We build assembly equipment and sell it through dealers, who fit it out for small factories. They ask for a four-axis Cartesian robot, with three straight movements and a turn of the tool, to pick, place, screw and dispense on small products. Trays and conveyors come and go on three sides of the work, so a stand may run along one long side only. The dealer sets the stand's height, connects our controller cabinet and later services the robot with hand tools. No controller plug may fit a wrong socket.

The robot works two shifts in a dry hall at 5 to 40 °C, among dust and dropped screws. The controller has one 200 V servo amplifier for each axis, with 10 A peak.

This is a premium product. Accuracy and long life come first, though dealers do compare prices. Our shop mills, turns, grinds, welds, cuts and folds sheet, and paints. Suppliers nearby cast, forge, mould, extrude, print, plate and heat-treat.

| Need | Target or limit |
|---|---|
| Strokes | 1,000 along the stand, 750 across, 240 mm upright; one turn each way |
| Top speeds | 830, 1,200 and 600 mm/s; 360°/s |
| Payload with gripper | 5 kg |
| Sag from payload, full reach | 0.2 mm at most |
| Repeatability | ±0.05 mm |
| Power loss | payload must not drop |
| Space swept | 1,850 × 1,500 mm, 700 mm above the stand |
| Mass | 80 kg at most |
| Greasing | every axis, covers on |
| Tool face | ISO 9409-1-40-4-M6 |
| Tool supply | air at 6 bar; 24 V, 2 A |
| Stand | M8 from below, two rows 140 apart, seven at 200 pitch; two 8 mm dowels 1,000 apart |
| Volume | 300 a year |

---

**One stand, so one arm overhangs**

A bridge on two rails would be stiffer, but its second rail needs a stand on a side that must stay open. So X lies along the stand and carries Y as a cantilever, with the lifting and turning head on Y.

I estimate 11 kg for the head, 1.5 kg for its lifting parts and 26 kg for Y with its mounting. At full reach the tool is 913 mm from X's middle. The head and payload then roll X with 17.5 × 9.81 × 0.913 = 157 N m, and Y's own weight adds about 75 N m. X's rails are 106 mm apart, so from this roll each of its four carriages sees about 1.1 kN up or down. X gets size 20 guides and Y size 15.

**An arm that must not twist**

The quill hangs 120 mm in front of Y's middle, so the payload twists the arm as well as bending it. An open channel 112 mm wide with a 10 mm floor has a torsion constant of about 112 × 10³ / 3 = 37,000 mm⁴. Over the 653 mm from bracket to quill it would let the tool drop 0.48 mm by twist alone. Y is therefore a hollow extrusion with four closed cells, at an estimated 610,000 mm⁴, where twist costs 0.03 mm.

Sideways, with I estimated at 1.5 million mm⁴, stiffness is 3 × 70,000 × 1.5e6 / 653³ = 1,130 N/mm. With 20 kg at the end, the arm rings at about 38 Hz. X is bolted down along its whole length, so an open channel serves there.

**Long screws at speed**

Toothed belts would reach these speeds cheaply, but their stretch works against ±0.05 mm. Ball screws bring another limit, which is whirling. X's 20 mm screw spans 1,236 mm between bearings and turns critical near 2,160 rpm. Y's 16 mm screw spans 955 mm and turns critical near 2,750 rpm. I allow 80% of each.

A lead of 32 mm would run Y at 2,250 rpm, just over its 2,200. With a 40 mm lead X runs at 1,245 rpm and Y at 1,800. One 400 W motor suits both: 2π × 1.91 × 0.9 / 0.04 = 270 N, against a rating of 265 N.

An angular-contact pair holds each screw at the motor end. The far bearing floats. Over 35 K the aluminium body outgrows X's screw by about 0.5 mm, and the bearing has 0.8 mm of seat in front of it and 2.2 mm free behind the screw's end. Polyurethane buffers begin 7 mm past each limit switch and can squeeze at least 11 mm before metal meets.

**Dust, dropped screws and a moving slider**

Bellows that fold to a sixth would add 200 mm at each end of X. The longer screw would turn critical near 1,230 rpm, below its running speed. Instead, a fixed cover leaves two 16 mm slots, and the slider reaches out through them on two 12 mm fins. Paired polyurethane lips close each slot like a roof, and the fins' pointed ends part them.

**A quill that lifts and turns**

The turning motor could ride on the vertical slide, but its mass and cables would then go up and down too. A hollow splined quill slides through a turning sleeve, so both motors stay on the head frame.

A lift screw in line above the quill would add its 364 mm thread to the height and pass the 700 mm limit. It stands beside the quill, with 10 mm lead, and moves it through a lift plate guided by a 12 mm rod. The 100 W motor gives 2π × 0.32 × 0.9 / 0.01 = 181 N, where the lifted weight is 64 N. Holding that weight takes 64 × 0.01 / 2π = 0.10 N m. The 0.32 N m spring-applied brake sits on the screw itself, so with the power off the belt needn't hold the load. With the power on and the brake open, a broken belt would let it drop to its lower stop. Before release the head must get a switch that feels the belt break and cuts the brake's current there, as the chain on Y has no room for another line. The belt runs at up to 3.6 m/s, so how the switch feels it without wearing out, and where it fits, has to be worked out; the fall before the brake bites is to be tested.

For theta, a 50 W motor drives a 50:1 strain-wave reducer and a 1:1 toothed belt. At 3,000 rpm that is 360°/s. With about 65% efficiency it gives 0.16 × 50 × 0.65 = 5 N m, and the reducer is rated at 5.4 N m.

**Lines to a moving head**

One cable chain beside X and one on top of Y carry motor, signal, earth, air and tool lines, with combs at both ends to take the pull. The controller's lines arrive at a plate near the middle of X and at two sockets in X's side. These inlets differ in poles, or in pins against sockets, so no controller plug fits another's inlet. Y's motor cover and the hood behind the head repeat the poles of three of them, and with their own plugs off they would take the controller's. So these three sockets and their plugs have the key turned by 65°, which no inlet's plug fits.

**Making 300 a year**

The long pieces have constant sections, and 300 robots use some 440 m of X body a year, enough for a die. Bodies, covers, sliders, bracket and head frame are extruded in 6063, and then milled where they need accurate faces, pockets or fins. Bearing blocks, table, saddle and lift plate are milled from 6061. The sleeve and output shaft are turned in C45. The chains' trays and the connector plate are laser-cut and bent.

The beige covers are moulded in flame-retardant ABS. Thermoformed shells would be cheaper to tool, but they can't carry the screw wells, collars and lips inside. Walls are 2.7 mm with 0.6 to 1° of draft. Holes in the sides are drilled in a jig, so the moulds need no side cores.

**Assembly and service**

Each module is built on its body: sensors and tail block, rails, slider with screw, bearing block, motor, covers. The ball nut is tightened just before the covers go on, after a run to each end has centred it. X's table, the bracket, Y, the saddle and the head then locate on dowel pairs. In each pair one hole is a slot, which takes up scatter in their distance.

The coupling's clamp screws are reached through a window in the bearing block. Y's motor cover draws off on looped cables, so it can be unplugged.

**Check against the brief**

- Strokes: met on X and Y, at 1,000 and 750 mm with 8 mm beyond each end. Met on Z too: at 240 mm apart its limit sensors would leave no margin, so they switch 242 mm apart, and its stops lie 4 mm further on. Theta's turn is limited by the controller only; it has no hard stop. After a power loss its home sensor and encoder can't tell one turn from the next, so before release it needs an encoder that keeps count.
- Speeds: met by calculation. Z's motor then runs at 3,600 rpm, above its rated 3,000 but below its 4,500 limit.
- Payload: the drives carry it; the whole robot is to be tested at full reach.
- Sag: to be tested. I estimate 0.16 mm with bracket, carriages and head included.
- Repeatability: to be tested. At the far end X's screw grows 0.014 mm per kelvin, so 8 K of warming alone exceeds the whole ±0.05 mm band. Whether the controller can correct this, or X needs a scale, has to be worked out first.
- Power loss: the brake has three times the holding torque; how far the load sinks before it bites is to be tested.
- Space: met, at about 1,665 × 1,330 mm, chains included, and 622 mm high.
- Mass: met on estimates of 62 to 70 kg; to be weighed.
- Greasing: met on X, Y and Z, missed on theta. X and Y are greased through plugged holes at the end of their strokes. Z's screw, quill and rod need a brush, so the tower has two plugged 25 mm openings in its front. They are used with Z at its upper end and the power off; a full stroke then carries the grease into the nuts and the bush. Theta's reducer is packed with grease at assembly, with no way in for more. Before release the gear housing must get a nipple that can be reached with the covers on; its place has to be worked out.
- Tool face and stand: met, with four M6 on a 40 mm circle round a 25 mm pilot, and under X two rows of seven M8, 140 mm apart at 200 pitch, with two 8 mm dowel holes 1,000 apart. The tool works from 114 mm above the stand's top to 126 mm below it, so the stand must be raised.
- Tool supply: air is met as far as the head, through both chains, with fittings for 10 bar. The lines from there to the moving tool are left to the dealer. The 24 V contacts carry at least 3 A, but the cable's cores aren't sized yet, so its voltage drop at 2 A has to be worked out.
- Controller: the current is met, at 6.9 A peak. The plugs are met: no two inlets take the same one, and the sockets on Y's motor cover and the hood are keyed unlike any inlet.
- Temperature: the screws have room to grow; the rest is to be tested.
- Life: not shown. For two shifts a day, that of the guides, screws and Z's bush has to be worked out, and the slots' lips tested in dust.
- Price: not costed.

A guard against a broken belt with the power on is missed: the model doesn't have the belt switch yet.

The long leads have a price: X's load has an estimated 27 times the rotor's inertia, near the usual limit of 30, so tuning will take care. With the quill fully down, a payload accelerated at 12 m/s² bends it about 0.4 mm, and that must die out before a part is placed.

design.py (build123d, millimetres) builds the pieces and their assembly, and ends with product, the parts list, where each made piece names the folder of its shop programs. Its other words: bodies: what moves as one, the first standing still; joins: how the copies of a body hold; joints: a tree, each at 0 in the pose drawn; stops: copies that meet at the end of a range; loops: pins that close a linkage; couples: gears, screws, belts and cables; cables: drawn only; order: each copy with the way it comes from, and how far; show: about six seconds of the product at work; stands: false if it is held, hung or bolted down; mounted: what a wall, door or bench holds; along: threaded on before the wire is fixed; bends: pressed aside as the other moves; edge: stands at a table's edge; carries: the load of its use; yearly: how many are made in a year; spec: the ratings, loads, sizes and flows of such a product; drives: what moves each axis; tools: tool points with their payload; unit: two parts of one bought reducer or screw. Part 1 of 5:

FILE: design.py
"""Four-axis cantilever Cartesian robot: two covered ball-screw modules (X, Y) and a lift-and-turn head (Z, theta)."""

import math
from collections import defaultdict, namedtuple
from functools import cache

from build123d import *


UP, DOWN, RIGHT, LEFT, BACK, FRONT = (0, 0, 1), (0, 0, -1), (1, 0, 0), (-1, 0, 0), (0, 1, 0), (0, -1, 0)
ON = (Align.CENTER, Align.CENTER, Align.MIN)
UNDER = (Align.CENTER, Align.CENTER, Align.MAX)

# ---------------------------------------------------------------- standards
PITCH = {2.5: 0.45, 3: 0.5, 4: 0.7, 5: 0.8, 6: 1, 8: 1.25}
CLEAR = {2.5: 2.9, 3: 3.4, 4: 4.5, 5: 5.5, 6: 6.6, 8: 9}
COUNTERBORE = {3: 6, 4: 7.5, 5: 9, 6: 11}
CAP_HEAD = {2.5: (4.5, 2), 3: (5.5, 2.5), 4: (7, 3), 5: (8.5, 4), 6: (10, 5), 8: (13, 6)}  # ISO 4762: head, key
BUTTON_HEAD = {3: (5.7, 1.65, 2), 4: (7.6, 2.2, 2.5), 5: (9.5, 2.75, 3), 6: (10.5, 3.3, 4)}  # ISO 7380: head, height, key
LEAD_IN, MILL_STOCK = 0.5, 0.5  # chamfers; what an extrusion carries on faces that are milled
TAP_RUN_OUT = 3  # pitches of core hole under a blind thread
REAM_STOCK, REAM_RUN_OUT = 0.2, 1
DOWEL_D, DOWEL_L = 6, 16
DOWEL_SLOT_W, DOWEL_SLOT_RUN = 6.02, 2  # 6 F8 across, for the second dowel of each pair
INSERT_D, INSERT_L = 4, 4  # M3 heat-set insert
CLINCH_HOLE, STUD_OUT = 5.4, 8  # M4 self-clinching nut and stud
SHEET, BEND_R, THICK = 2, 2, 4  # trays; brackets that a hand leans on, bent to a radius of one thickness
PROUD = 0.8  # a bearing pair stands out of its seat, so that the retainer clamps the narrowest pair too; its screws are drawn evenly to 0.6 N m
LUG_T, LUG_L, LUG_AXIS = 0.8, 17.8, 2.6  # M5 ring terminal
WALL, RIB, GAP, DRAFT, DEEP_DRAFT = 2.7, 1.6, 0.3, 1, 0.6  # moulded covers
SHUT_OFF = 3  # draft on the edges of a cover's openings, where the mould's halves shut on each other
BOSS_D, BOSS_BORE, BOSS_FLOOR, BLEND = 12, 8.2, 3, 0.8
PANEL_THREAD, PANEL_HOLE = 16, 16.3  # M16 x 1 on all round sockets and fittings

# ---------------------------------------------------------------- bought units
Bearing = namedtuple("Bearing", "bore outside width")
B608, B6000, B6002, B6808 = Bearing(8, 22, 7), Bearing(10, 26, 8), Bearing(15, 32, 9), Bearing(40, 52, 7)
B7900, B7001, B7002, B7904 = Bearing(10, 22, 6), Bearing(12, 28, 8), Bearing(15, 32, 9), Bearing(20, 37, 9)  # angular contact, in pairs
BEARINGS = {"X": (7002, 6002), "Y": (7001, 6000)}  # fixed and floating end of a module's screw

Servo = namedtuple("Servo", "side length encoder flange pilot circle screw shaft shaft_l plug rotor")
SERVO_400 = Servo(60, 115, 30, 7, 50, 70, 5, 14, 30, 20, 34)
SERVO_100 = Servo(40, 85, 20, 5, 30, 46, 4, 8, 25, 40, 20)
SERVO_50 = Servo(40, 62, 20, 5, 30, 46, 4, 8, 25, 40, 20)
SERVO_PILOT_H, SERVO_PLUG = 2.5, 12

BallScrew = namedtuple("BallScrew", "d lead thread nut_d nut_l flange_d flange_t flats circle bolt fixed tail drive_d")
SCREW_X = BallScrew(20, 40, 1223, 39, 37, 62, 10, 46, 50, 5, B7002, B6002, 12)  # the long leads of X and Y keep these screws under their whirling speed
SCREW_Y = BallScrew(16, 40, 943, 28, 45, 48, 10, 40, 38, 4, B7001, B6000, 10)
SCREW_Z = BallScrew(12, 10, 364, 24, 30, 40, 8, 28, 32, 4, B7900, B608, 8)
LOCK_THREAD_L, LOCK_NUT_H, DRIVE_END_L = 11, 8, 20
LOCK_NUT_D = {10: 18, 12: 21, 15: 24}  # GUK
COUPLING_D, COUPLING_L, COUPLING_GRIP, SHAFT_GAP = 34, 36, 5, 3.5

Guide = namedtuple("Guide", "width high waist screw sink top gap block_w block_l steel_l along across")
GUIDE_20 = Guide(20, 17.5, 14.6, 5, 8.5, 30, 4.6, 44, 77.5, 50.5, 36, 32)
GUIDE_15 = Guide(15, 12.5, 11, 4, 5.3, 24, 4.5, 34, 56.8, 39.8, 26, 26)
RAIL_PITCH, RAIL_GAP, CARRIAGE_THREAD = 60, 10, 6

THETA_ANGLE = -5.5  # the line of theta's belt
Pulley = namedtuple("Pulley", "pitch teeth belt flange_d hub_d hub bore set_screw flat key phase")
SHAFT_FLAT, SET_TURNS = 0.5, (45, 135)  # two set screws, a quarter turn apart, each on its flat where there is no key
PULLEY_Z = Pulley(3, 20, 9, 23, 16, 7.5, 8, 3, SHAFT_FLAT, 0, 0)
PULLEY_SLEEVE = Pulley(5, 36, 15, 61, 50, 7.5, 38, 4, 0, 4, THETA_ANGLE)
PULLEY_THETA = Pulley(5, 36, 15, 61, 36, 4.5, 20, 0, 0, 6, 0)
PULLEY_FLANGE, PULLEY_SIDE, PULLEY_KEY_L = 1.2, 0.65, 20
KEY_DEPTHS = {4: (2.5, 1.8), 6: (3.5, 2.8)}  # DIN 6885: in the shaft, in the hub
BELT_FORM = {3: (0.38, 0.89, 1.14), 5: (0.57, 1.31, 1.93)}  # GT, the positioning profile: pitch line to land, to back; tooth height
BELT_TOOTH, BELT_PLAY = 0.6, 0.03  # a tooth's width in pitches; its room in the groove

BUFFER_D, BUFFER_L, BUFFER_STUD = 15, 20, 8
SENSOR_L, SENSOR_W, SENSOR_H, SENSOR_NOSE, SENSOR_SCREW, SENSOR_SEAT, SENSOR_GAP = 24, 12, 7, 5, 10, 4, 1.2
SENSOR_TAIL = (SENSOR_NOSE - SENSOR_L, 0, 1.8)
BRAKE_D, BRAKE_L, BRAKE_CIRCLE, BRAKE_BORE, BRAKE_FLAT = 37, 25, 32, 6, 2.5
SPLINE_D, SPLINE_BORE, SPLINE_BALL, SPLINE_NUT_D, SPLINE_NUT_L, SPLINE_KEY, SPLINE_KEY_L = 20, 9, 3, 30, 50, 4, 20
BUSH_D, BUSH_L, BUSH_GRIP, BUSH_GROOVE = 21, 30, 20.4, (20, 1.3)  # LM12UU; its grip lies between the circlip grooves
WAVE_D, WAVE_W, WAVE_CIRCLE, WAVE_PITCH_D, WAVE_CUP, WAVE_HUB = 50, 6, 44, 35.6, 18.5, 8  # strain wave set, size 14
WAVE_BOSS, WAVE_BOSS_T, WAVE_BORE, WAVE_BOSS_CIRCLE, WAVE_RATIO = 23, 3, 11, 17, 50
WAVE_FLOOR, WAVE_SET_Z = 1.5, 11  # the shoulder that the motor's shaft stops on in the wave generator; its set screws
SHAFT_SEAL = (37, 25, 5)
DOG_D, DOG_L, DOG_SCREW_L = 2.5, 2, 10  # ISO 4028 M4
SOCKET_OUT, SOCKET_IN, PLUG_THREAD, PANEL_NUT_H, BACKSHELL_L = 9, 13, 18, 2.5, 30
SECOND_KEY = 65  # turns the key of the robot's own sockets; with 4, 8 or 14 poles, an inlet's plug that is turned to suit it misses the contacts
DSUB_BODY, DSUB_CUT, DSUB_SCREWS = (27.5, 10.7), (28.2, 11.4), 33.3  # IEC 60807-3, shell size A
STANDOFF, CLINCH_POST_D, CLINCH_POST_L = 6, 4.2, 8
GROMMET_HOLE, GROMMET_LIP = 30, 2
LEAD_CLIP, CABLE_CLIP, CLIP_WALL = (8, 2.6, 12), (50, 6, 20), 1  # adhesive clips: opening and length

# ---------------------------------------------------------------- the two modules
# A module is drawn with x along its stroke, y across it and z up from its mounting face.
SKIN, SLOT, FIN, FIN_OUT, WING, COVER_GAP = 3, 16, 12, 8, 11, 2.5
FIN_SEAT, FIN_SUNK = FIN + 1, 4  # the grooves in table and saddle that the fins stand in
OVERRUN, TRIP = 8, 1  # past each end of the stroke: where the buffer touches, and where the limit sensor switches
STRIP_T, STRIP_DOWN = 2, 9  # twice the drop from a sealing strip's middle to the underside of its neck, and that middle under the module's top
LIP_T = 1  # a strip's lip and its neck, which bend as one and lie lightly on the fin
STRIP_RIB, STRIP_RIB_H, FIN_NOSE = 6.5, 13.5, 14  # the grooved rib along each edge of a slot; the point of a fin, which parts the lips
TAIL_L, TAIL_FEET, NUT_RECESS = 34, (8, 26), 7  # the recess leaves the far buffers 12 of travel
TAIL_ROOM = 7  # behind a floating bearing, for the screw's end and its float
DATUM_H, NUT_FLOAT = 5, 0.6  # the slider's shoulder for its carriages; the ball nut's room to find the screw's line
GALLERY_D, NIPPLE_D, NIPPLE_L, GREASE_HOLE = 3.3, 5, 5, 6
BLOCK_GRIP, BLOCK_WEB, BLOCK_ROOM, COUPLING_ROOM = 30, 4, 0.3, 44
FLAG_T, FLAG_W, FLAG_LEG, FLAG_DROP, FLAG_FOOT, FLAG_SCREWS = 1.5, 22, 5, 8.5, 20, 12
T_SLOTS, T_LIP, T_DEEP = (13, 33), 3, 9.2  # for slot 6 nuts


class Module:
    def __init__(self, **sizes):
        self.__dict__.update(sizes)
        self.length = self.end - self.start
        self.foot = self.rail + self.guide.width / 2  # the shoulders that locate rails and bearing blocks
        self.deck = self.seat + self.guide.top
        self.gallery = self.deck + WING / 2
        self.wing = self.rail + self.guide.block_w / 2 + (self.grip < WING)  # wider round sunk screws
        self.ribs = self.high - STRIP_RIB_H
        self.tail = self.shoulder + self.screw.thread
        self.stop = self.tail - NUT_RECESS  # the tail block's face
        self.block_l = 2 * self.screw.fixed.width + LOCK_THREAD_L + DRIVE_END_L + SHAFT_GAP + SERVO_400.shaft_l - PROUD
        self.collar = self.shoulder + PROUD  # where the screw bears on its fixed bearings
        self.motor = self.shoulder - self.block_l
        self.first = self.shoulder + BUFFER_L + OVERRUN  # the slider's near face at the start of its stroke
        self.slider = self.first + self.posed
        self.range = [-self.posed - OVERRUN, self.stroke - self.posed + OVERRUN]
        self.rail_l = self.stop - self.shoulder - 2 * RAIL_GAP
        self.middle = (self.shoulder + self.stop) / 2
        self.feet = (self.first_foot, self.block_l - 12)
        self.greasing = self.first + self.stroke + self.slider_l / 2  # the slider's nipples at the end of its stroke
        self.sensors = [self.first - TRIP - FLAG_T, self.first + 60, self.first + self.stroke + TRIP + FLAG_FOOT]  # limit, home, limit


X = Module(name="X", half=90, high=90, corner=14, seam=44, start=8, end=1472, slot=58, stroke=1000, posed=822, cover_screws=33,
           channel=38, floor=10, bed=10, seat=14, step=14, ledge=17, rail=53, axis=48, shoulder=222, slider_l=160, keel=29, block_screw=6, first_foot=12,
           guide=GUIDE_20, screw=SCREW_X, grip=11, fin_screws=(20, 80, 140), fin_dowels=(50, 110), laps=6, nut_turn=0, nut_port=25, greased=(-1, 1))
Y = Module(name="Y", half=56, high=85, corner=6, start=6, end=1040, slot=33, stroke=750, posed=58, cover_screws=13,
           channel=22, floor=22, bed=15, seat=34, step=19, ledge=37, rail=33, axis=51, shoulder=70, slider_l=130, keel=15.5, block_screw=5, first_foot=26,
           guide=GUIDE_15, screw=SCREW_Y, grip=7, fin_screws=(20, 110), fin_dowels=(50, 80), nut_turn=90, nut_port=13.5, greased=(-1,))
Y_GROOVES = (9, 30, 54)
Y_CELLS = ((4, 27, 5, 17), (39, 52, 5, 31))  # the cantilever's box, on each side of its middle web
Y_HUMP = (14, 74)  # on the slider, for the ball nut's upper screws
CARRIER_Y, CARRIER_LAP, CARRIER_L, CARRIER_H, CARRIER_BOARD, CARRIER_SCREWS = -8, 15, 122, 42, 31, [(8, -25), (8, 25)]
X_WALL, X_WALL_TOP, END_PLATE_T, SHIELD_T, SHIELD_L = 77, 54, 16, 1, 178
BASE_RELIEF, BASE_RELIEF_W = 1.5, 16  # a groove in the base under each rail
X_FEET, X_FOOT_ROW, X_FOOT_DOWELS = range(122, 1400, 200), 70, (222, 1222)  # M8 and 8 H7 to the stand
COVER_GROOVE, GROOVE_DEEP = 41, 0.7
Y_FRONT, Y_MIDDLE = 1060, 181
Y_BACK, Y_TOP = Y_FRONT + Y.high, Y_MIDDLE + Y.half
Y_MOUNTS, Y_DOWELS, Y_TRAY_SCREWS = (46, 112, 178, 244), (80, 212), (346, 706)
Y_CAP_L, STRAP_T, STRAP_Z, STRAP_SCREWS = 28, 4, 45, (-9, 18)
MOTOR_COVER_L, MOTOR_COVER_PROUD, MOTOR_COVER_SCREW = 168, 8.6, -78
PAD_H, PAD_W, PAD_FROM, PAD_TO, PAD_SOCKETS, PAD_SCREWS = 14, 56, 4, 162, (92, 128), (STRAP_SCREWS[1], 148)
TABLE_HALF, TABLE_FRONT, TABLE_L, TABLE_T = 78, 1040, 220, 28
TABLE_POCKET = [(-44, 15, 12), (44, 15, 12), (44, 148, 12), (-44, 148, 12)]
TABLE_POCKET_DEEP = 20
TABLE_TOP = X.high + FIN_OUT - FIN_SUNK + TABLE_T
RETAINER_SIDE, RETAINER_T, RETAINER_BORE, RETAINER_SCREWS = 44, 4, 25.5, 31
X_SOCKETS, X_SOCKET_Z = (100, 45), 65  # power, signal
CAP_SCREW_Z = 40

# ---------------------------------------------------------------- cable chains and their brackets
MODULE_CABLE_D, CABLE_D, SENSOR_CABLE_D, TRUNK_D, EARTH_D, LEAD_D, AIR_D, WRAP_D = 7, 5, 6, 4, 3, 2.5, 6, 12
HEAD_LINES = (EARTH_D, CABLE_D, CABLE_D, SENSOR_CABLE_D, CABLE_D, CABLE_D, AIR_D, CABLE_D)  # earth, two for theta, sensors and brake, two for Z, air, tool
AIR_LINE, TOOL_LINE = 6, 7
Chain = namedtuple("Chain", "name pitch high wide cheek lower bend upper gap lines")  # lower, upper: links in each run; bend: hinges between them
CHAIN_X = Chain("X", 56, 35, 78, 3, 11, 7, 3, 1.1, (*HEAD_LINES[::-1], MODULE_CABLE_D, MODULE_CABLE_D))
CHAIN_Y = Chain("Y", 30, 23, 61, 2.5, 2, 5, 12, 1.3, HEAD_LINES)
COMB_T = 3  # strain relief in the chains' ends
CHAIN_END_L, CHAIN_END_SCREW, CHAIN_END_FLOOR, CHAIN_PLAY, CHAIN_SLACK = 35, 28, 3, 0.3, 5
CHAIN_X_START = (-143, 840, SHEET + CHAIN_X.high / 2)
CHAIN_Y_START = (648, Y_FRONT + 35, Y_TOP + SHEET + CHAIN_Y.high / 2)


def chain_rise(c):
    return c.pitch / math.tan(math.pi / 2 / c.bend)


def chain_lane(c, k):
    lanes = [d + c.gap for d in c.lines]
    return sum(lanes[:k]) + (lanes[k] - sum(lanes)) / 2


def chain_count(c):
    return c.lower + c.bend - 1 + c.upper


BRACKET_FROM, BRACKET_TO, BRACKET_BOX, BRACKET_BASE, BRACKET_WALL, BRACKET_REAR = -TABLE_HALF, 260, 45, 12, 10, 5
BRACKET_FOOT, BRACKET_H = TABLE_FRONT + TABLE_L - Y_BACK, chain_rise(CHAIN_X) + SHEET - THICK - TABLE_TOP
BRACKET_SCREWS, BRACKET_DOWELS = [(x, y) for x in (-36, 36) for y in (62, 100)], [(-62, 95), (62, 95)]
ARM_LEFT, ARM_RIGHT, ARM_FRONT, ARM_L, ARM_LIP = -226, -15, 3, 130, 20
ARM_SCREWS = [(x, y) for x in (-66, -26) for y in (17, 33)]
X_TRAY_FROM, X_TRAY_L, X_TRAY_W, X_TRAY_FLANGE, X_TRAY_LIP, X_TRAY_SCREWS = 790, 770, 99, 42, 16, (80, 350, 620)
Y_TRAY_FROM, Y_TRAY_L, Y_TRAY_W, Y_TRAY_FLANGE = 290, 460, 82, 34
PLATE_Y, PLATE_W, PLATE_LOW, PLATE_TOP, PLATE_FLANGE, PLATE_SCREW, PLATE_CORNER = 695, 122, 0, 90, 32, 20, 4
PLATE_POWER, PLATE_SIGNAL = [(-105, 76), (-105, 52), (-29, 66)], [(-63, 76), (-63, 53), (-63, 30)]  # Y, theta, Z
PLATE_TOOL, PLATE_AIR = (-29, 42), (-29, 18)
# No plug fits another axis's socket. The round ones take straight M16 plugs, 20 across
PLATE_INLETS = {"Y power inlet": 5, "Theta power inlet": 6, "Z power inlet": 7}
PLATE_DSUBS = {"Signal socket": "15 sockets", "Theta signal socket": "15 pins", "Z signal socket": "26 sockets, high density"}
PLATE_EARTH, X_EARTH, BRACKET_EARTH, FRAME_EARTH = (-78, 11), (PLATE_Y + 70, 23), (30, 25), (92, 70)

# ---------------------------------------------------------------- the head: the quill is its z axis, the frame's shelf its z = 0
HEAD_ORIGIN = (Y.slider + Y.slider_l / 2, Y_FRONT - 78, 216)
Z_STROKE, Z_OVERRUN = 240, 5  # and on past each end to the stop; the limit sensors switch on the way there
HEAD_HALF, HEAD_FRONT, HEAD_BOW, HEAD_REAR, HEAD_CORNER = 133, -84, 26, 57.7, 22
HEAD_BOTTOM, HEAD_SEAM, HEAD_TOP, HEAD_EDGE_LOW, HEAD_EDGE_TOP = -56, 10, 139, 18, 14
TOWER_HALF, TOWER_FRONT, TOWER_BOW, TOWER_REAR, TOWER_CORNER = 70, -38, 6, 55.4, 26
TOWER_TOP, TOWER_EDGE, TOWER_SCREW_Z, TOWER_HOLE, COLLAR_H, LIP_H, SEAM_GAP = 404, 8, 204, 25, 6, 3, 0.8
GREASING_Z, GREASING_TURN = 175, 3.4  # openings either side of the tower's middle, low enough for the greased part of the quill to pass both spline nuts
FRAME_HALF, FRAME_FRONT, SHELF_T, FRAME_WALL, FRAME_T, FRAME_LOW = 124, -48, 16, 46, 12, -86
DECK_TOP = Y_TOP + SHEET + chain_rise(CHAIN_Y) - HEAD_ORIGIN[2]
FRAME_TOP = DECK_TOP - THICK
SADDLE_T, SADDLE_TOP = 16, 54
SADDLE_LOW_SCREWS, SADDLE_TOP_SCREWS, SADDLE_DOWELS = [(-30, -79), (30, -79)], [(-50, 42), (50, 42)], [(-52, -35), (52, -35)]
COVER_BOSSES, COVER_SIDE_SCREW = [(-28, -41), (28, -41), (-62, 37), (62, 37)], (49.6, 24)
HOOD_LEFT, HOOD_RIGHT, HOOD_REAR, HOOD_H = -102, 99, 158, 25
HOOD_SCREWS, DECK_SCREWS = [(25, 72), (-60, 95), (74, 143)], (-85, -30, 30, 85)
HOOD_SOCKET, DECK_AIR = (45, 141), (10, CHAIN_Y_START[1] - HEAD_ORIGIN[1] + chain_lane(CHAIN_Y, AIR_LINE))
CLIP_Z, CLIP_TURN, CONDUIT_D, GLAND_L = -2, 120, 18, 24
HOSE_CLIP_Z, HOSE_CLIP_TURN, HOSE_CLIP_ROUND, HOSE_END_D = -24, 200, 7, 14
Z_SCREW_X, Z_BELT_C, THETA_BELT_C, Z_PULLEY_TURN = -44, 54, 85, -18
Z_MOTOR_X, MOTOR_NOTCH = Z_SCREW_X - Z_BELT_C, 23
MOTOR_PLATE, MOTOR_PLATE_SCREWS, BELT_ADJUST = (48, 76, 4), (28, 60), 2
Z_RETAINER, Z_RETAINER_BORE, Z_RETAINER_SCREWS = (27, 47), 18, 34
ROD_AT, ROD_D, ROD_SEAT = (41, 11), 12, 4
STOP_D, STOP_BORE, STOP_T = 22, 14, 8  # both stops lie round the screw and meet its nut, so they don't tilt the lift
BRIDGE_FLOOR, BRIDGE_FLOAT = 1.5, 1.3  # under the screw's upper bearing: the seat's floor, and the bearing's room to float above it
BRIDGE_Z = PROUD + SCREW_Z.thread - BRIDGE_FLOAT - BRIDGE_FLOOR
LIFT_T, BUSH_OUT = BUSH_GRIP, (BUSH_L - BUSH_GRIP) / 2
LIFT_Z = BRIDGE_Z - STOP_T - SCREW_Z.flange_t - LIFT_T
Z_RANGE = [-Z_STROKE - 2 * Z_OVERRUN, 0]
LIFT_LOW = LIFT_Z + Z_RANGE[0]
LIFT_OUTLINE = [(-61, -22, 14), (30, -22, 10), (56, 0, 12), (56, 26, 14), (-61, 26, 14)]
COLUMN_W, COLUMN_T, COLUMN_LOW, COLUMN_SCREWS = 45, 8, 24, [(x, z) for x in (-14, 14) for z in (34, 104)]
HEAD_SENSORS = (LIFT_LOW + Z_OVERRUN - TRIP - FLAG_T, 295, LIFT_Z - Z_OVERRUN + TRIP + FLAG_FOOT)  # Z limit, home, limit
LEAD_LANE, COLUMN_CLIPS, BRAKE_LEAD = -16.5, (175, 240), (Z_SCREW_X, 35)
BRIDGE_T, BRIDGE_SCREWS = 10.5, (-14, 14)
BRIDGE_OUTLINE = [(-63.5, -28, 21), (63.5, -28, 21), (63.5, 49, 21), (-63.5, 49, 21)]  # nearly fills the tower, and takes a knock on it
HOUSING_LOW, HOUSING_TOP, HOUSING_SPIGOT, HOUSING_D, HOUSING_FLANGE, HOUSING_CIRCLE, FLANGE_T = -14, 54, 58, 60, 76, 68, 6
SLEEVE_LOW, SLEEVE_TOP, SLEEVE_HEAD, SLEEVE_CIRCLE, PULLEY_TOP = -47, 62, 46, 38, -21
WAVE_WASHER_H, KEY_SEAT, KEYWAY_TO = 1.5, 2.5, 16.8
SPLINE_NUTS = (SLEEVE_LOW + 5, SLEEVE_TOP - WAVE_WASHER_H - SPLINE_NUT_L)
CIRCLIP_GROOVE = (31.4, 1.3)  # DIN 472, 30 x 1.2
VANE_R, VANE_W, VANE_T = 30, 12, 4
POST_W, POST_T, POST_H, POST_SCREWS = 25, 8, 72, (-7, 7)  # carries theta's home sensor, across the quill from Z's sensors
GEAR_LOW, GEAR_NOSE, GEAR_D, GEAR_FLANGE, GEAR_CIRCLE, GEAR_ROOM, GEAR_BEARINGS, CUP_Z = -19, 44, 56, 76, 66, 38, (-14, 7), 26
WAVE_Z = CUP_Z + WAVE_CUP
ADAPTER_H, ADAPTER_BORE = SERVO_50.shaft_l + WAVE_FLOOR - WAVE_W, 35  # the wave generator passes through it on the motor's shaft
PULLEY_KEY_Z, GEAR_SLOT = -32, 5.2
TOOL_Z, TOOL_D, TOOL_H, TOOL_SEAT, TOOL_SLIT, TOOL_CLAMP = -97, 50, 24, 7, 1.5, (17, 18)
TOOL_CIRCLE, TOOL_PILOT, TOOL_PILOT_H = 40, 25, 4  # ISO 9409-1-40-4-M6
BOARD, BOARD_SCREWS = (80, 36, 1.6), 70
BOARD_SENSORS, BOARD_BRAKE, BOARD_TRUNK = [(12, 11), (0, 11), (-12, 11), (-24, 11)], (24, 11), (-12, -12)

# ---------------------------------------------------------------- where the sub-assemblies stand
X_AT = Location((0, 0, 0), (0, 0, 90))
Y_AT = Location((0, Y_BACK, Y_MIDDLE), (90, 0, 0))
HEAD_AT = Location(HEAD_ORIGIN)
GEAR_IN_HEAD = Rot(0, 0, THETA_ANGLE) * Pos(THETA_BELT_C, 0, 0)
GEAR_AT = HEAD_AT * GEAR_IN_HEAD
Z_SCREW_AT = HEAD_AT * Pos(Z_SCREW_X, 0, 0)
Z_MOTOR_AT = HEAD_AT * Location((Z_MOTOR_X, 0, -SHELF_T), (180, 0, 0))
THETA_MOTOR_AT = GEAR_AT * Location((0, 0, WAVE_Z + WAVE_W + ADAPTER_H), (0, 180, 0))
LIFT_AT = HEAD_AT * Pos(0, 0, LIFT_Z)
BRIDGE_AT = HEAD_AT * Pos(0, 0, BRIDGE_Z)
POST_IN_HEAD = Pos(-SENSOR_SCREW / 2, -VANE_R - SENSOR_GAP - SENSOR_H - POST_T, 0)
SENSOR_ON_POST = Location((SENSOR_SCREW / 2, POST_T, SLEEVE_TOP + VANE_T / 2), (-90, 0, 0))
COLUMN_AT = HEAD_AT * Pos(0, FRAME_WALL - COLUMN_T, 0)
SADDLE_AT = HEAD_AT * Pos(0, FRAME_WALL + FRAME_T, 0)
DECK_AT = HEAD_AT * Pos(0, 0, FRAME_TOP)
HOOD_AT = HEAD_AT * Pos(0, 0, DECK_TOP)
TABLE_AT = Pos(0, TABLE_FRONT, TABLE_TOP - TABLE_T)
BRACKET_AT = Pos(0, Y_BACK, TABLE_TOP)
ARM_AT = BRACKET_AT * Pos(0, 0, BRACKET_H)
X_TRAY_AT = Pos(-X.half, X_TRAY_FROM, 0)
Y_TRAY_AT = Pos(Y_TRAY_FROM, Y_BACK, Y_TOP)
PLATE_AT = Pos(-X.half, PLATE_Y, 0)
CHAIN_AT = {CHAIN_X: Location(CHAIN_X_START, (0, 0, 90)), CHAIN_Y: Location(CHAIN_Y_START)}
ALONG, AGAINST, FACING = Rot(0, 90, 0), Rot(0, -90, 0), Rot(90, 0, 0)  # a piece's z turned to +x, to -x and to -y
X_BOARD = Location((72, -57, X.seat + STANDOFF))
CARRIER_AT = Pos(Y.motor, CARRIER_Y, Y.step - SHEET)
Y_BOARD = CARRIER_AT * Location(Plane((-CARRIER_L - STANDOFF, 0, CARRIER_BOARD), x_dir=BACK, z_dir=LEFT))
HEAD_BOARD = Location((-78, FRAME_WALL - STANDOFF, 88), (90, 0, 0))


# ---------------------------------------------------------------- sketching and drilling aids
Holes = namedtuple("Holes", "kind d depth way at through head sink along", defaults=(False, 0, 0, None))  # way: the face's outward normal; along: a slot's direction


def tapped(size, depth, way, at, through=False):
    return Holes("tap", size, depth, way, at, through)


def clearance(size, depth, way, at, sink=0):
    return Holes("drill", CLEAR[size], depth, way, at, True, COUNTERBORE[size] if sink else 0, sink)


def drilled(d, depth, way, at, through=True):
    return Holes("drill", d, depth, way, at, through)


def reamed(d, depth, way, at):
    return Holes("ream", d, depth, way, at)


def dowelled(way, at):
    return reamed(DOWEL_D, DOWEL_L / 2 + 0.5, way, at)


def over_dowels(name, way, at):
    """For two dowels that stand in another piece: a reamed hole, and a slot that points at it and takes up the scatter of their distance."""
    hole, slot = at
    along = tuple((Vector(slot) - Vector(hole)).normalized())
    return {name: dowelled(way, [hole]), f"{name} slot": dowelled(way, [slot])._replace(kind="slot", d=DOWEL_SLOT_W, along=along)}


def bored(d, depth, way, at, through=False):
    return Holes("bore", d, depth, way, [at], through)


def opened(d, depth, way, at, through=True):
    return Holes("pocket", d, depth, way, [at], through)


def mouths(holes, lift=0.0):
    """A place at each hole, looking out of it, so far above its mouth."""
    return [Location(Plane(Vector(p) + Vector(holes.way) * lift, z_dir=holes.way)) for p in holes.at]


def cut_dowel_slot(h):
    mouth = Plane(h.at[0], x_dir=h.along, z_dir=-Vector(h.way))
    for width, depth, taper in ((h.d, h.depth, 0), (h.d + 2 * LEAD_IN, 2 * LEAD_IN, 45)):
        with BuildSketch(mouth) as slot:
            SlotCenterToCenter(DOWEL_SLOT_RUN, width)
        extrude(slot.sketch, amount=depth, taper=taper, mode=Mode.SUBTRACT)


def cut_holes(table):
    for h in table.values():
        if h.kind == "slot":
            cut_dowel_slot(h)
            continue
        with Locations(*mouths(h)):
            Cylinder(h.d / 2, h.depth, align=UNDER, mode=Mode.SUBTRACT)
            if h.head:
                Cylinder(h.head / 2, h.sink, align=UNDER, mode=Mode.SUBTRACT)
            if h.kind == "tap" and not h.through:
                Cylinder((h.d - PITCH[h.d]) / 2, h.depth + TAP_RUN_OUT * PITCH[h.d], align=UNDER, mode=Mode.SUBTRACT)
            if h.kind == "ream":
                Cylinder((h.d - REAM_STOCK) / 2, h.depth + REAM_RUN_OUT, align=UNDER, mode=Mode.SUBTRACT)
            if h.kind in ("ream", "bore"):
                Cone(h.d / 2, h.d / 2 + LEAD_IN, LEAD_IN, align=UNDER, mode=Mode.SUBTRACT)


def outline(points):
    """A face through corners (x, y) or (x, y, radius)."""
    turning = sum(a[0] * b[1] - b[0] * a[1] for a, b in zip(points, [*points[1:], points[0]]))
    with BuildSketch() as sketch:
        Polygon(*[p[:2] for p in (points if turning > 0 else points[::-1])], align=None)
        for x, y, radius in [p for p in points if len(p) > 2 and p[2]]:
            fillet(sketch.vertices().sort_by_distance((x, y, 0))[0], radius)
    return sketch.sketch


def prism(points, plane, start, end, mode=Mode.ADD):
    """Extrudes an outline between two heights over a plane."""
    extrude(plane.offset(start) * outline(points), amount=end - start, dir=plane.z_dir, mode=mode)


def turned(points, mode=Mode.ADD):
    """Revolves corners (diameter, z) about z."""
    revolve(Plane.XZ * outline([(p[0] / 2, *p[1:]) for p in points]), Axis.Z, mode=mode)


def block(xs, ys, zs, mode=Mode.ADD):
    with Locations((min(xs), min(ys), min(zs))):
        Box(*[abs(b - a) for a, b in (xs, ys, zs)], align=Align.MIN, mode=mode)


def disc(d, low, high, at=(0, 0), mode=Mode.ADD):
    with Locations((*at, low)):
        Cylinder(d / 2, high - low, align=ON, mode=mode)


def lean(depth, draft=DRAFT):
    return depth * math.tan(math.radians(draft))


def drafted(plan, root, tip, draft=DRAFT, edge=0.0):
    """A solid that narrows from the height of its root to that of its tip, whose edge may be rounded."""
    with BuildPart() as form:
        extrude(plan, amount=abs(tip - root), dir=UP, taper=draft)
        if edge:
            fillet(form.faces().sort_by(Axis.Z)[-1].edges(), edge)
    return Pos(0, 0, root) * (form.part if tip > root else form.part.mirror(Plane.XY))


def flank(half, root, tip, draft=DRAFT):
    """One side of a boss or rib: drafted, and blended into the wall at its root."""
    wide, sunk = half + lean(abs(tip - root), draft), root - math.copysign(BLEND, tip - root)
    return [(wide + 1, sunk), (wide + 1, root), (wide, root, BLEND), (half, tip)]


def post(d, root, tip, at=(0, 0)):
    side = flank(d / 2, root, tip)
    revolve(Pos(*at) * (Plane.XZ * outline([(0, side[0][1]), *side, (0, tip)])), Axis((*at, 0), UP))


def cross_rib(half, y, root, tip):
    side = flank(RIB / 2, root, tip, DEEP_DRAFT)
    prism([(y + p[0], *p[1:]) for p in both_sides(side)], Plane.YZ, -half, half)


def screw_well(at, skin, foot):
    """A hollow boss from a cover's skin down to what it is screwed to."""
    way = math.copysign(1, foot - skin)
    post(BOSS_D, skin + way * WALL, foot, at)
    seat = foot - way * BOSS_FLOOR
    well = [(0, skin), (BOSS_BORE / 2 + lean(abs(seat - skin)), skin), (BOSS_BORE / 2, seat, 0.3), (0, seat)]
    revolve(Pos(*at) * (Plane.XZ * outline(well)), Axis((*at, 0), UP), mode=Mode.SUBTRACT)
    disc(CLEAR[4], *sorted((skin, foot)), at, Mode.SUBTRACT)


def oblong(x0, x1, y0, y1, radius=0):
    return [(x0, y0, radius), (x1, y0, radius), (x1, y1, radius), (x0, y1, radius)]


def flipped(points):
    return [(-p[0], *p[1:]) for p in reversed(points)]


def both_sides(points):
    return [*points, *flipped(points)]


def circle_of(d, angles, z=0.0, at=(0, 0)):
    return [(at[0] + d / 2 * math.cos(math.radians(a)), at[1] + d / 2 * math.sin(math.radians(a)), z) for a in angles]


def corners_of(length, width):
    return [(i * length / 2, j * width / 2) for i in (-1, 1) for j in (-1, 1)]


def spot(place, point=(0, 0, 0)):
    return tuple((place * Pos(*point)).position)


def heading(place, way):
    return [round(v, 6) for v in Vector(spot(place, way)) - place.position]


SQUARE, SIX, THREE, NUT_ANGLES = (45, 135, 225, 315), range(0, 360, 60), (60, 180, 300), (60, 120, 240, 300)


# ---------------------------------------------------------------- how a cable chain lies
def chain_pins(c, turns):
    """Each pin's place (along, up) and the slope of the link that follows it."""
    along, up, slope, pins = 0, 0, 0, []
    for turn in turns:
        slope += turn
        pins.append((along, up, slope))
        along, up = along + c.pitch * math.cos(math.radians(slope)), up + c.pitch * math.sin(math.radians(slope))
    return pins


def chain_turns(c, rolled=0.0):
    """The angle at each pin once the bend has rolled on by so many links; the upper run leans to meet its end."""
    first, count = c.lower + rolled, chain_count(c)
    turns = [180 / c.bend * max(0, min(1, k + 1 - first, first + c.bend - k)) for k in range(count + 1)]
    last = math.floor(first) + c.bend
    turns[last] += math.degrees(math.asin((chain_pins(c, turns)[-1][1] - chain_rise(c)) / (c.pitch * (count - last))))
    return turns


def chain_places(c):
    """The links, and last the moving end."""
    return [CHAIN_AT[c] * Location((along, 0, up), (0, -slope, 0)) for along, up, slope in chain_pins(c, chain_turns(c))]


def chain_studs(c, moving, place):
    """The holes of the studs for one end of a chain, in the sheet that stands at place."""
    end, way = (chain_places(c)[-1], 1) if moving else (CHAIN_AT[c], -1)
    return drilled(4, THICK if moving else SHEET, UP, [spot(place.inverse() * end, (way * CHAIN_END_SCREW, s * c.wide / 4, way * c.high / 2)) for s in (-1, 1)])


# ================================================================ pieces of both modules
def rail_screws(m):
    count = int((m.rail_l - 20) // RAIL_PITCH) + 1
    return [(k - (count - 1) / 2) * RAIL_PITCH for k in range(count)]


def lap_screws(m):
    margin = 30
    return [margin + k * (m.length - 2 * margin) / (m.laps - 1) for k in range(m.laps)]


def board_holes(place, lift=0.0):
    return [spot(place, (s * BOARD_SCREWS / 2, 0, lift)) for s in (-1, 1)]


def strip_rib(m, way):
    """One edge of a slot, from the module's top round the rib with the strip's T-groove; way: 1 the outer edge, -1 the inner."""
    z = m.high - STRIP_DOWN
    edge = [(0, m.high, 1), (0, z + 1.4), (1.5, z + 1.4), (1.5, z + 2.5), (4.5, z + 2.5), (4.5, z - 2.3), (1.5, z - 2.3), (1.5, z - STRIP_T / 2), (0, z - STRIP_T / 2),
            (0, m.ribs, 1), (STRIP_RIB, m.ribs, 2), (STRIP_RIB, m.high - SKIN, 1)]
    return [(m.slot + way * (SLOT / 2 + p[0]), *p[1:]) for p in edge]


def round_shoulder(m):
    return [(m.half, m.high, m.corner), *strip_rib(m, 1), (m.half - SKIN, m.high - SKIN, m.corner - SKIN)]


def body_section(m, stock=0.0):
    """X is a channel that the stand stiffens. Y overhangs: it is a box of four cells, with side walls of the module's full depth."""
    side = [(m.half - 2 - stock, -stock), (m.half, 2)]
    if m is X:
        lip, deep, near, far = m.half - T_LIP, m.half - T_DEEP, m.rail - BASE_RELIEF_W / 2, m.rail + BASE_RELIEF_W / 2
        side = [(near, -stock), (near, BASE_RELIEF, 1), (far, BASE_RELIEF, 1), (far, -stock), *side]
        for z in T_SLOTS:
            side += [(m.half, z - 3.1), (lip, z - 3.1), (lip, z - 5.5), (deep, z - 5.5, 1), (deep, z + 5.5, 1), (lip, z + 5.5), (lip, z + 3.1), (m.half, z + 3.1)]
        side += [(m.half, m.seam - 1), (m.half - 1, m.seam), (m.half - SKIN, m.seam), (m.half - SKIN, X_WALL_TOP, 1), (X_WALL, X_WALL_TOP, 1), (X_WALL, m.ledge, 1)]
    else:
        for z in Y_GROOVES:
            side += [(m.half, z - 1), (m.half - GROOVE_DEEP, z), (m.half, z + 1)]
        side += [*round_shoulder(m), (m.half - SKIN, m.ledge, 0.5)]
    return both_sides(side + [(m.foot - stock, m.ledge), (m.foot - stock, m.seat + stock), (m.channel, m.seat + stock), (m.channel, m.floor, 2)])


def body_hollows(m):
    return [] if m is X else [oblong(*sorted((s * y0, s * y1)), z0, z1, 2) for y0, y1, z0, z1 in Y_CELLS for s in (-1, 1)]


# Y's drive block and sensors are sunk into the box, and the sensors' leads run in its cells
BLOCK_POCKET = oblong(-12, Y.shoulder + 9 - Y.start, -Y.foot, Y.foot, 8.5)
SENSOR_POCKETS = [oblong(first - 65 - Y.start, last + 14 - Y.start, -12, 12, 8.5) for first, last in (Y.sensors[:2], Y.sensors[2:] * 2)]


def body_holes(m):
    def on_seats(xs, sides=(-1, 1), z=m.seat):
        return [(x - m.start, s * m.rail, z) for x in xs for s in sides]

    deep, wall, face = (m.seat - BASE_RELIEF, 10, m.half - SKIN) if m is X else (12, SKIN, m.half)
    table = {
        "rail": tapped(m.guide.screw, deep, UP, on_seats([m.middle + x for x in rail_screws(m)]), m is X),
        "drive block": tapped(m.block_screw, deep, UP, on_seats([m.motor + x for x in m.feet] + ([m.start + END_PLATE_T / 2] if m is X else []), z=m.step), m is X),
        "tail block": tapped(m.block_screw, deep, UP, on_seats([m.stop + x for x in TAIL_FEET]), m is X),
        "tail dowel": dowelled(UP, on_seats([m.stop + TAIL_L / 2])),
        "sensor": tapped(3, 7, UP, [(x - SENSOR_SCREW - m.start, 0, m.bed) for x in m.sensors]),
        **{f"grease {s}": drilled(GREASE_HOLE, wall, (0, s, 0), [(m.greasing - m.start, s * face, m.gallery)]) for s in m.greased},
    }
    if m is X:
        for name, s in (("right cover", -1), ("left cover", 1)):
            table[name] = tapped(4, wall, (0, s, 0), [(x, s * face, m.seam + 5) for x in lap_screws(m)], True)
        table["board"] = tapped(3, 8, UP, board_holes(Pos(-m.start, 0, 0) * X_BOARD, -STANDOFF))
        table["earth"] = tapped(5, m.half - X_WALL, BACK, [(X_EARTH[0] - m.start, m.half, X_EARTH[1])], True)
        table["stand"] = tapped(8, m.ledge, DOWN, [(x, s * X_FOOT_ROW, 0) for x in X_FEET for s in (-1, 1)], True)
        table["stand dowel"] = reamed(8, 10, DOWN, [(x, -X_FOOT_ROW, 0) for x in X_FOOT_DOWELS])
    else:
        for s in (-1, 1):
            table[f"strap {s}"] = clearance(4, SKIN, (0, s, 0), [(x, s * m.half, STRAP_Z) for x in (-STRAP_SCREWS[0], m.length + STRAP_SCREWS[0])])
        table["bracket"] = tapped(6, 12, DOWN, on_seats(Y_MOUNTS, z=0))
        table["tray"] = tapped(6, 12, DOWN, on_seats(Y_TRAY_SCREWS, (1,), 0))
        table["bracket dowel"] = dowelled(DOWN, on_seats(Y_DOWELS, (-1,), 0))
    return table


def make_body(m):
    with BuildPart() as body:
        prism(body_section(m), Plane.YZ, 0, m.length)
        for hollow in body_hollows(m):
            prism(hollow, Plane.YZ, 0, m.length, Mode.SUBTRACT)
        if m is Y:
            prism(BLOCK_POCKET, Plane.XY, m.step, m.ledge, Mode.SUBTRACT)
            for pocket in SENSOR_POCKETS:
                prism(pocket, Plane.XY, m.bed, m.floor, Mode.SUBTRACT)
        cut_holes(body_holes(m))
    return body.part


SIDE_COVER_SECTION = [(X.half - SKIN, X.seam), (X.half - 1, X.seam), (X.half, X.seam + 1), *round_shoulder(X)]


def side_cover_holes(sockets=False):
    table = {"lap": clearance(4, SKIN, BACK, [(x, X.half, X.seam + 5) for x in lap_screws(X)]),
             "grease": drilled(GREASE_HOLE, SKIN, BACK, [(X.greasing - X.start if sockets else X.end - X.greasing, X.half, X.gallery)])}
    if sockets:
        table["socket"] = drilled(PANEL_HOLE, SKIN, BACK, [(x - X.start, X.half, X_SOCKET_Z) for x in X_SOCKETS])
    return table


def make_side_cover(sockets=False):
    with BuildPart() as cover:
        prism(SIDE_COVER_SECTION, Plane.YZ, 0, X.length)
        cut_holes(side_cover_holes(sockets))
    return cover.part


# A T-foot and a lip 1 thick. Two lips meet like a roof in the middle of each slot, and stand up along the fin where it passes; they are drawn shut
STRIP_SECTION = [(-4.1, -2), (-1.5, -2), (-1.5, -STRIP_T / 2), (0.6, -STRIP_T / 2), (SLOT / 2, 5.2), (SLOT / 2, 6.5), (0.2, LIP_T - STRIP_T / 2), (-1.5, LIP_T - STRIP_T / 2), (-1.5, 2), (-4.1, 2)]


@cache
def make_strip(m):
    with BuildPart() as strip:
        prism(STRIP_SECTION, Plane.YZ, 0, m.end - m.shoulder)
    return strip.part


def strip_at(m, side, way):
    y, z = side * (m.slot + way * SLOT / 2), m.high - STRIP_DOWN
    return Location((m.end, y, z), 180) if side == way else Pos(m.shoulder, y, z)


def top_cover_section(m):
    edge = [(p[0], p[1] + SKIN - m.high, *p[2:]) for p in strip_rib(m, -1)[::-1]]
    return both_sides(edge + ([(COVER_GROOVE + 1, SKIN), (COVER_GROOVE, SKIN - GROOVE_DEEP), (COVER_GROOVE - 1, SKIN)] if m is X else []))


def top_cover_span(m):
    """Y's cover runs on under the motor cover, and takes its screw."""
    return (0 if m is X else MOTOR_COVER_SCREW - 12 - m.start), m.length


def rib_cut(m):
    """Where a top cover lies over the motor and its block."""
    return top_cover_span(m)[0], m.shoulder + RETAINER_T + 2 - m.start


def cover_screws(m):
    return [m.shoulder - 22, (m.tail + m.end) / 2] + ([m.start + END_PLATE_T / 2] if m is X else [])


def top_cover_holes(m):
    table = {"block": clearance(4, SKIN, DOWN, [(x - m.start, s * m.cover_screws, 0) for x in cover_screws(m) for s in (-1, 1)])}
    if m is Y:
        table["motor cover"] = drilled(CLINCH_POST_D, SKIN, DOWN, [(MOTOR_COVER_SCREW - m.start, 0, 0)])
    return table


def make_top_cover(m):
    with BuildPart() as cover:
        prism(top_cover_section(m), Plane.YZ, *top_cover_span(m))
        block(rib_cut(m), (-m.slot, m.slot), (-STRIP_RIB_H, 0), Mode.SUBTRACT)
        cut_holes(top_cover_holes(m))
    return cover.part


def slider_datum(m):
    return m.rail - m.guide.block_w / 2


def slider_section(m, stock=0.0):
    """Keel, wings on the carriages, and two fins that pass out through the slots."""
    inner, outer, top, fin, deck = m.slot - FIN / 2, m.slot + FIN / 2, m.ribs - COVER_GAP, m.high + FIN_OUT + stock, m.deck - stock
    keel, datum = (m.keel, m.bed + 12, 2), slider_datum(m) + stock
    side = [(m.wing, deck), (m.wing, m.deck + WING), (outer, m.deck + WING), (outer, fin), (inner, fin), (inner, top)] + ([(Y_HUMP[0], top), (*Y_HUMP, 2)] if m is Y else [])
    return [keel, (m.keel, m.deck - DATUM_H), (datum, m.deck - DATUM_H), (datum, deck), *side, *flipped([keel, (m.keel, deck), *side])]


def fin_outline(m, side):
    flank = [(0, 0.5), (FIN_NOSE, FIN / 2), (m.slider_l - FIN_NOSE, FIN / 2), (m.slider_l, 0.5)]
    return [(x, side * m.slot + s * y) for s in (-1, 1) for x, y in flank[::-s]]


def galleries(m):
    """Grease runs along these to the carriages and the ball nut; the buffers' studs and a set screw shut their ends."""
    return [(y, m.gallery) for y in (-m.rail, m.rail, m.nut_port)]


def carriages(m):
    return [(m.slider_l / 2 + x, y) for x, y in corners_of(m.slider_l - math.ceil(m.guide.block_l) - 2, 2 * m.rail)]

def slider_holes(m):
    g, top, fin = m.guide, m.ribs - COVER_GAP, m.high + FIN_OUT
    screws = [(x + dx, y + dy) for x, y in carriages(m) for dx, dy in corners_of(g.along, g.across)]
    table = {
        "inner carriage": clearance(g.screw, top - m.deck, UP, [(x, y, top) for x, y in screws if abs(y) < m.rail], top - m.deck - m.grip),
        "outer carriage": clearance(g.screw, WING, UP, [(x, y, m.deck + WING) for x, y in screws if abs(y) > m.rail], WING - m.grip),
        "fin": tapped(6, 13, UP, [(x, s * m.slot, fin) for x in m.fin_screws for s in (-1, 1)]),
        "fin dowel": dowelled(UP, [(x, s * m.slot, fin) for x, s in zip(m.fin_dowels, (1, -1))]),
        "nut seat": opened(m.screw.nut_d + NUT_FLOAT, m.screw.nut_l + 1, RIGHT, (m.slider_l, 0, m.axis), False),
        "nut": tapped(m.screw.bolt, 11.5 if m is X else 7.5, RIGHT, [(m.slider_l, y, m.axis + z) for z, y, _ in circle_of(m.screw.circle, [a + m.nut_turn for a in NUT_ANGLES])]),
        "far buffer": tapped(4, BUFFER_STUD + 1.5, RIGHT, [(m.slider_l, *at) for at in galleries(m)[:2]]),
        "near buffer": tapped(4, BUFFER_STUD + 1.5, LEFT, [(0, *at) for at in galleries(m)[:2]]),
        "gallery plug": tapped(4, 7.5, LEFT, [(0, *galleries(m)[2])]),
        "grease feed": drilled(2.5, WING / 2, DOWN, [(*at, m.deck) for at in carriages(m)]),
        "flag": tapped(3, 8, LEFT, [(0, s * FLAG_SCREWS / 2, flag_height(m)) for s in (-1, 1)]),
    }
    for s, reach in zip((-1, 1), (m.rail, m.nut_port) if m is X else (-1, -1)):  # Y's two drillings meet over the screw, so that it is greased from below
        mouth = [(m.slider_l / 2, s * m.wing, m.gallery)]
        table[f"nipple {s}"] = tapped(NIPPLE_D, NIPPLE_L + 1.5, (0, s, 0), mouth)
        table[f"grease way {s}"] = drilled(NIPPLE_D - PITCH[NIPPLE_D], m.wing - reach, (0, s, 0), mouth, False)
    return table


def flag_height(m):
    return m.bed + SENSOR_H + SENSOR_GAP + FLAG_DROP


def screw_way(m):
    return m.screw.d + 3


def make_slider(m):
    with BuildPart() as slider:
        prism(slider_section(m), Plane.YZ, 0, m.slider_l)
        for s in (-1, 1):  # pointed fins
            block((0, m.slider_l), (s * (m.slot - SLOT / 2), s * (m.slot + SLOT / 2)), (m.ribs - COVER_GAP, m.high + FIN_OUT), Mode.SUBTRACT)
            prism(fin_outline(m, s), Plane.XY, m.ribs - COVER_GAP, m.high + FIN_OUT)
        cut_holes(slider_holes(m))
        with BuildSketch(Plane.YZ):
            with Locations((0, m.axis)):
                Circle(screw_way(m) / 2)
            with Locations(*galleries(m)):
                Circle(GALLERY_D / 2)
        extrude(amount=m.slider_l, mode=Mode.SUBTRACT)
    return slider.part


def block_top(m, tail=False):
    return m.high - SKIN - (SHIELD_T if m is X and not tail else 0)


def tail_neck(m):
    """Half width and height of the step that lets the top cover and the strips draw out over the tail block."""
    return m.slot - SLOT / 2 - STRIP_RIB - 1.5, m.ribs - 1


def nut_recess(m):
    return (m.screw.flats if m.nut_turn else m.screw.flange_d) / 2 + 2


def block_section(m, tail=False, datum=False):
    """A block stands clear of both rails' shoulders, or, with a datum side, is pushed against that of the rail which guides the slider."""
    low, clear = m.seat if tail else m.step, m.foot - BLOCK_ROOM
    near, far = [[(half - LEAD_IN, low), (half, low + LEAD_IN), (half, block_top(m, tail))] for half in (m.foot if datum else clear, clear)]
    return [*near, *flipped(far)]


def block_holes(m, feet, cover, tail=False):
    low, high = (m.seat, tail_neck(m)[1]) if tail else (m.step, block_top(m))
    return {
        "foot": clearance(m.block_screw, high - low, UP, [(x, s * m.rail, high) for x in feet for s in (-1, 1)], high - low - BLOCK_GRIP),
        "cover": tapped(4, 8.5, UP, [(cover, s * m.cover_screws, block_top(m, tail)) for s in (-1, 1)]),
    }


def drive_block_holes(m):
    b, face = m.screw.fixed, (m.block_l, 0, m.axis)
    return {
        "coupling room": opened(COUPLING_ROOM, m.block_l - 2 * b.width - BLOCK_WEB, LEFT, (0, 0, m.axis), False),
        "motor pilot": bored(SERVO_400.pilot, SERVO_PILOT_H + 1, LEFT, (0, 0, m.axis)),
        "motor": tapped(SERVO_400.screw, 11, LEFT, [(0, y, m.axis + z) for y, z, _ in circle_of(SERVO_400.circle, SQUARE)]),
        "web": opened(b.outside - 4, 2 * b.width + BLOCK_WEB, RIGHT, face),
        "bearing seat": bored(b.outside, 2 * b.width - PROUD, RIGHT, face),
        "retainer": tapped(4, 9, RIGHT, [(m.block_l, y, m.axis + z) for y, z in corners_of(RETAINER_SCREWS, RETAINER_SCREWS)]),
        **block_holes(m, m.feet, cover_screws(m)[0] - m.motor),
        **({"carrier": tapped(4, 9.5, DOWN, [(x, y + CARRIER_Y, m.step) for x, y in CARRIER_SCREWS])} if m is Y else {}),
    }


COUPLING_WINDOW = oblong(13, 50, -6, 16, 6.5)  # for the key on the coupling's clamp screws


def make_drive_block(m):
    with BuildPart() as housing:
        prism(block_section(m, datum=True), Plane.YZ, 0, m.block_l)
        prism(COUPLING_WINDOW, Plane.XY, m.axis, block_top(m), Mode.SUBTRACT)
        cut_holes(drive_block_holes(m))
    return housing.part


def tail_block_holes(m):
    seat = m.screw.tail.width + TAIL_ROOM
    table = {"bearing seat": bored(m.screw.tail.outside, seat, LEFT, (NUT_RECESS, 0, m.axis)),
             **over_dowels("dowel", DOWN, [(TAIL_L / 2, s * m.rail, m.seat) for s in (1, -1)]),
             **block_holes(m, TAIL_FEET, cover_screws(m)[1] - m.stop, True)}
    if m is X:
        table["cap"] = tapped(4, TAIL_L - NUT_RECESS - seat, RIGHT, [(TAIL_L, 0, CAP_SCREW_Z)], True)
    return table


def make_tail_block(m):
    neck, step = tail_neck(m)
    with BuildPart() as tail:
        prism(block_section(m, True), Plane.YZ, 0, TAIL_L)
        block((0, NUT_RECESS), (-nut_recess(m), nut_recess(m)), (0, m.high), Mode.SUBTRACT)
        for s in (-1, 1):
            block((0, TAIL_L), (s * neck, s * m.half), (step, m.high), Mode.SUBTRACT)
        cut_holes(tail_block_holes(m))
    return tail.part


RETAINER_OUTLINE = oblong(-RETAINER_SIDE / 2, RETAINER_SIDE / 2, -RETAINER_SIDE / 2, RETAINER_SIDE / 2, 5)
RETAINER_HOLES = {"bore": drilled(RETAINER_BORE, RETAINER_T, UP, [(0, 0, RETAINER_T)]),
                  "screw": clearance(4, RETAINER_T, UP, [(*p, RETAINER_T) for p in corners_of(RETAINER_SCREWS, RETAINER_SCREWS)])}


def flat_piece(points, thickness, holes):
    with BuildPart() as plate:
        prism(points, Plane.XY, 0, thickness)
        cut_holes(holes)
    return plate.part


@cache
def make_retainer():
    return flat_piece(RETAINER_OUTLINE, RETAINER_T, RETAINER_HOLES)


FLAG_HOLES = {"screw": clearance(3, FLAG_T, UP, [(s * FLAG_SCREWS / 2, 0, FLAG_T) for s in (-1, 1)])}


@cache
def make_flag():
    inner = FLAG_T - FLAG_DROP
    with BuildPart() as flag:
        prism([(FLAG_LEG, 0), (FLAG_LEG, FLAG_T), (-FLAG_DROP, FLAG_T, 2 * FLAG_T), (-FLAG_DROP, -FLAG_FOOT), (inner, -FLAG_FOOT), (inner, 0, FLAG_T)], Plane.YZ, -FLAG_W / 2, FLAG_W / 2)
        cut_holes(FLAG_HOLES)
    return flag.part


@cache
def make_sensor_board():
    with BuildPart() as board:
        Box(*BOARD, align=ON)
        with GridLocations(BOARD_SCREWS, 0, 2, 1):
            Hole(1.6)
    return board.part


# ================================================================ pieces of X alone
END_PLATE_HOLES = {**block_holes(X, (END_PLATE_T / 2,), END_PLATE_T / 2), "cap": tapped(4, 8.5, LEFT, [(0, 0, CAP_SCREW_Z)])}


def make_end_plate():
    with BuildPart() as plate:
        prism(block_section(X), Plane.YZ, 0, END_PLATE_T)
        cut_holes(END_PLATE_HOLES)
    return plate.part


SHIELD_OUTLINE = [(x, y, 1) for y, x in both_sides([(X.slot + SLOT / 2 - GAP, 0), (X.slot + SLOT / 2 - GAP, SHIELD_L), (45, SHIELD_L), (45, X.shoulder - X.start)])]
SHIELD_HOLES = {"screw": clearance(4, SHIELD_T, UP, [(x - X.start, s * X.cover_screws, SHIELD_T) for x in cover_screws(X)[::2] for s in (-1, 1)])}


def make_motor_shield():
    """Closes both slots over the motor."""
    return flat_piece(SHIELD_OUTLINE, SHIELD_T, SHIELD_HOLES)


def cap_plan(m, inset=0.0, proud=0.0, back=0.0):
    return outline(both_sides([(m.half - inset, back + inset, 6 - inset), (m.half - inset, m.high + proud - inset, m.corner - inset)]))


def end_at(x, way):
    """A cap's rim is its z = 0, and its y is the module's up."""
    return Location(Plane((x, 0, 0), x_dir=(0, way, 0), z_dir=(way, 0, 0)))


def x_cap_form(inset):
    return drafted(cap_plan(X, inset), 0, X.start - inset, edge=3.5 - inset)


@cache
def make_x_cap():
    floor = X.start - WALL
    with BuildPart() as cap:
        add(x_cap_form(0))
        add(x_cap_form(WALL), mode=Mode.SUBTRACT)
        for s in (-1, 1):  # lugs between the body's walls
            add(drafted(outline(oblong(s * (X_WALL - GAP - RIB), s * (X_WALL - GAP), X.ledge + 1.5, X_WALL_TOP)), floor, -4))
        cross_rib(X_WALL - 1, CAP_SCREW_Z, floor, 1)
        cross_rib(X.half - SKIN, X.high - STRIP_DOWN, floor, 0)  # stops the strips
        screw_well((0, CAP_SCREW_Z), X.start, 0)
    return cap.part


def from_fins(m, at, name, place):
    """A slider's fin holes, as the piece at place sees them."""
    return [spot(place.inverse() * at * Pos(m.slider, 0, 0), p) for p in slider_holes(m)[name].at]


TABLE_OUTLINE = oblong(-TABLE_HALF, TABLE_HALF, 0, TABLE_L, 4)
TABLE_HOLES = {
    "slider": clearance(6, TABLE_T - FIN_SUNK, UP, [(x, y, TABLE_T) for x, y, _ in from_fins(X, X_AT, "fin", TABLE_AT)], 9),
    **over_dowels("slider dowel", DOWN, from_fins(X, X_AT, "fin dowel", TABLE_AT)),
    "bracket": tapped(8, 20, UP, [(x, y + Y_BACK - TABLE_FRONT, TABLE_T) for x, y in BRACKET_SCREWS]),
    "bracket dowel": dowelled(UP, [(x, y + Y_BACK - TABLE_FRONT, TABLE_T) for x, y in BRACKET_DOWELS]),
}


def make_table():
    with BuildPart() as table:
        prism(TABLE_OUTLINE, Plane.XY, 0, TABLE_T)
        prism(TABLE_POCKET, Plane.XY, 0, TABLE_POCKET_DEEP, Mode.SUBTRACT)
        for s in (-1, 1):
            block([s * X.slot + t * FIN_SEAT / 2 for t in (-1, 1)], (0, TABLE_L), (0, FIN_SUNK), Mode.SUBTRACT)
        cut_holes(TABLE_HOLES)
    return table.part


BRACKET_SECTION = [(0, 0), (BRACKET_FOOT, 0), (BRACKET_FOOT, BRACKET_BASE, 3), (BRACKET_BOX, BRACKET_BASE, 6), (BRACKET_BOX, BRACKET_H, 4), (0, BRACKET_H)]
BRACKET_HOLLOW = oblong(BRACKET_WALL, BRACKET_BOX - BRACKET_REAR, BRACKET_WALL, BRACKET_H - BRACKET_WALL, 3)
BRACKET_ROWS = [(x, Y_MIDDLE + s * Y.rail - TABLE_TOP) for x in Y_MOUNTS for s in (-1, 1)]
BRACKET_PINS = [(x, 0, BRACKET_ROWS[0][1]) for x in Y_DOWELS]
BRACKET_HOLES = {
    "table": clearance(8, BRACKET_BASE, DOWN, [(*p, 0) for p in BRACKET_SCREWS]),
    **over_dowels("table dowel", DOWN, [(*p, 0) for p in BRACKET_DOWELS]),
    "module": clearance(6, BRACKET_WALL, FRONT, [(x, 0, z) for x, z in BRACKET_ROWS]),
    **over_dowels("module dowel", FRONT, BRACKET_PINS),
    "dowel vent": drilled(5, BRACKET_WALL, FRONT, BRACKET_PINS[:1]),
    "access": drilled(12, BRACKET_REAR, BACK, [(x, BRACKET_BOX, z) for x, z in BRACKET_ROWS]),
    "arm": tapped(5, BRACKET_WALL, UP, [(*p, BRACKET_H) for p in ARM_SCREWS], True),
    "earth": tapped(5, BRACKET_WALL, UP, [(*BRACKET_EARTH, BRACKET_H)], True),
}
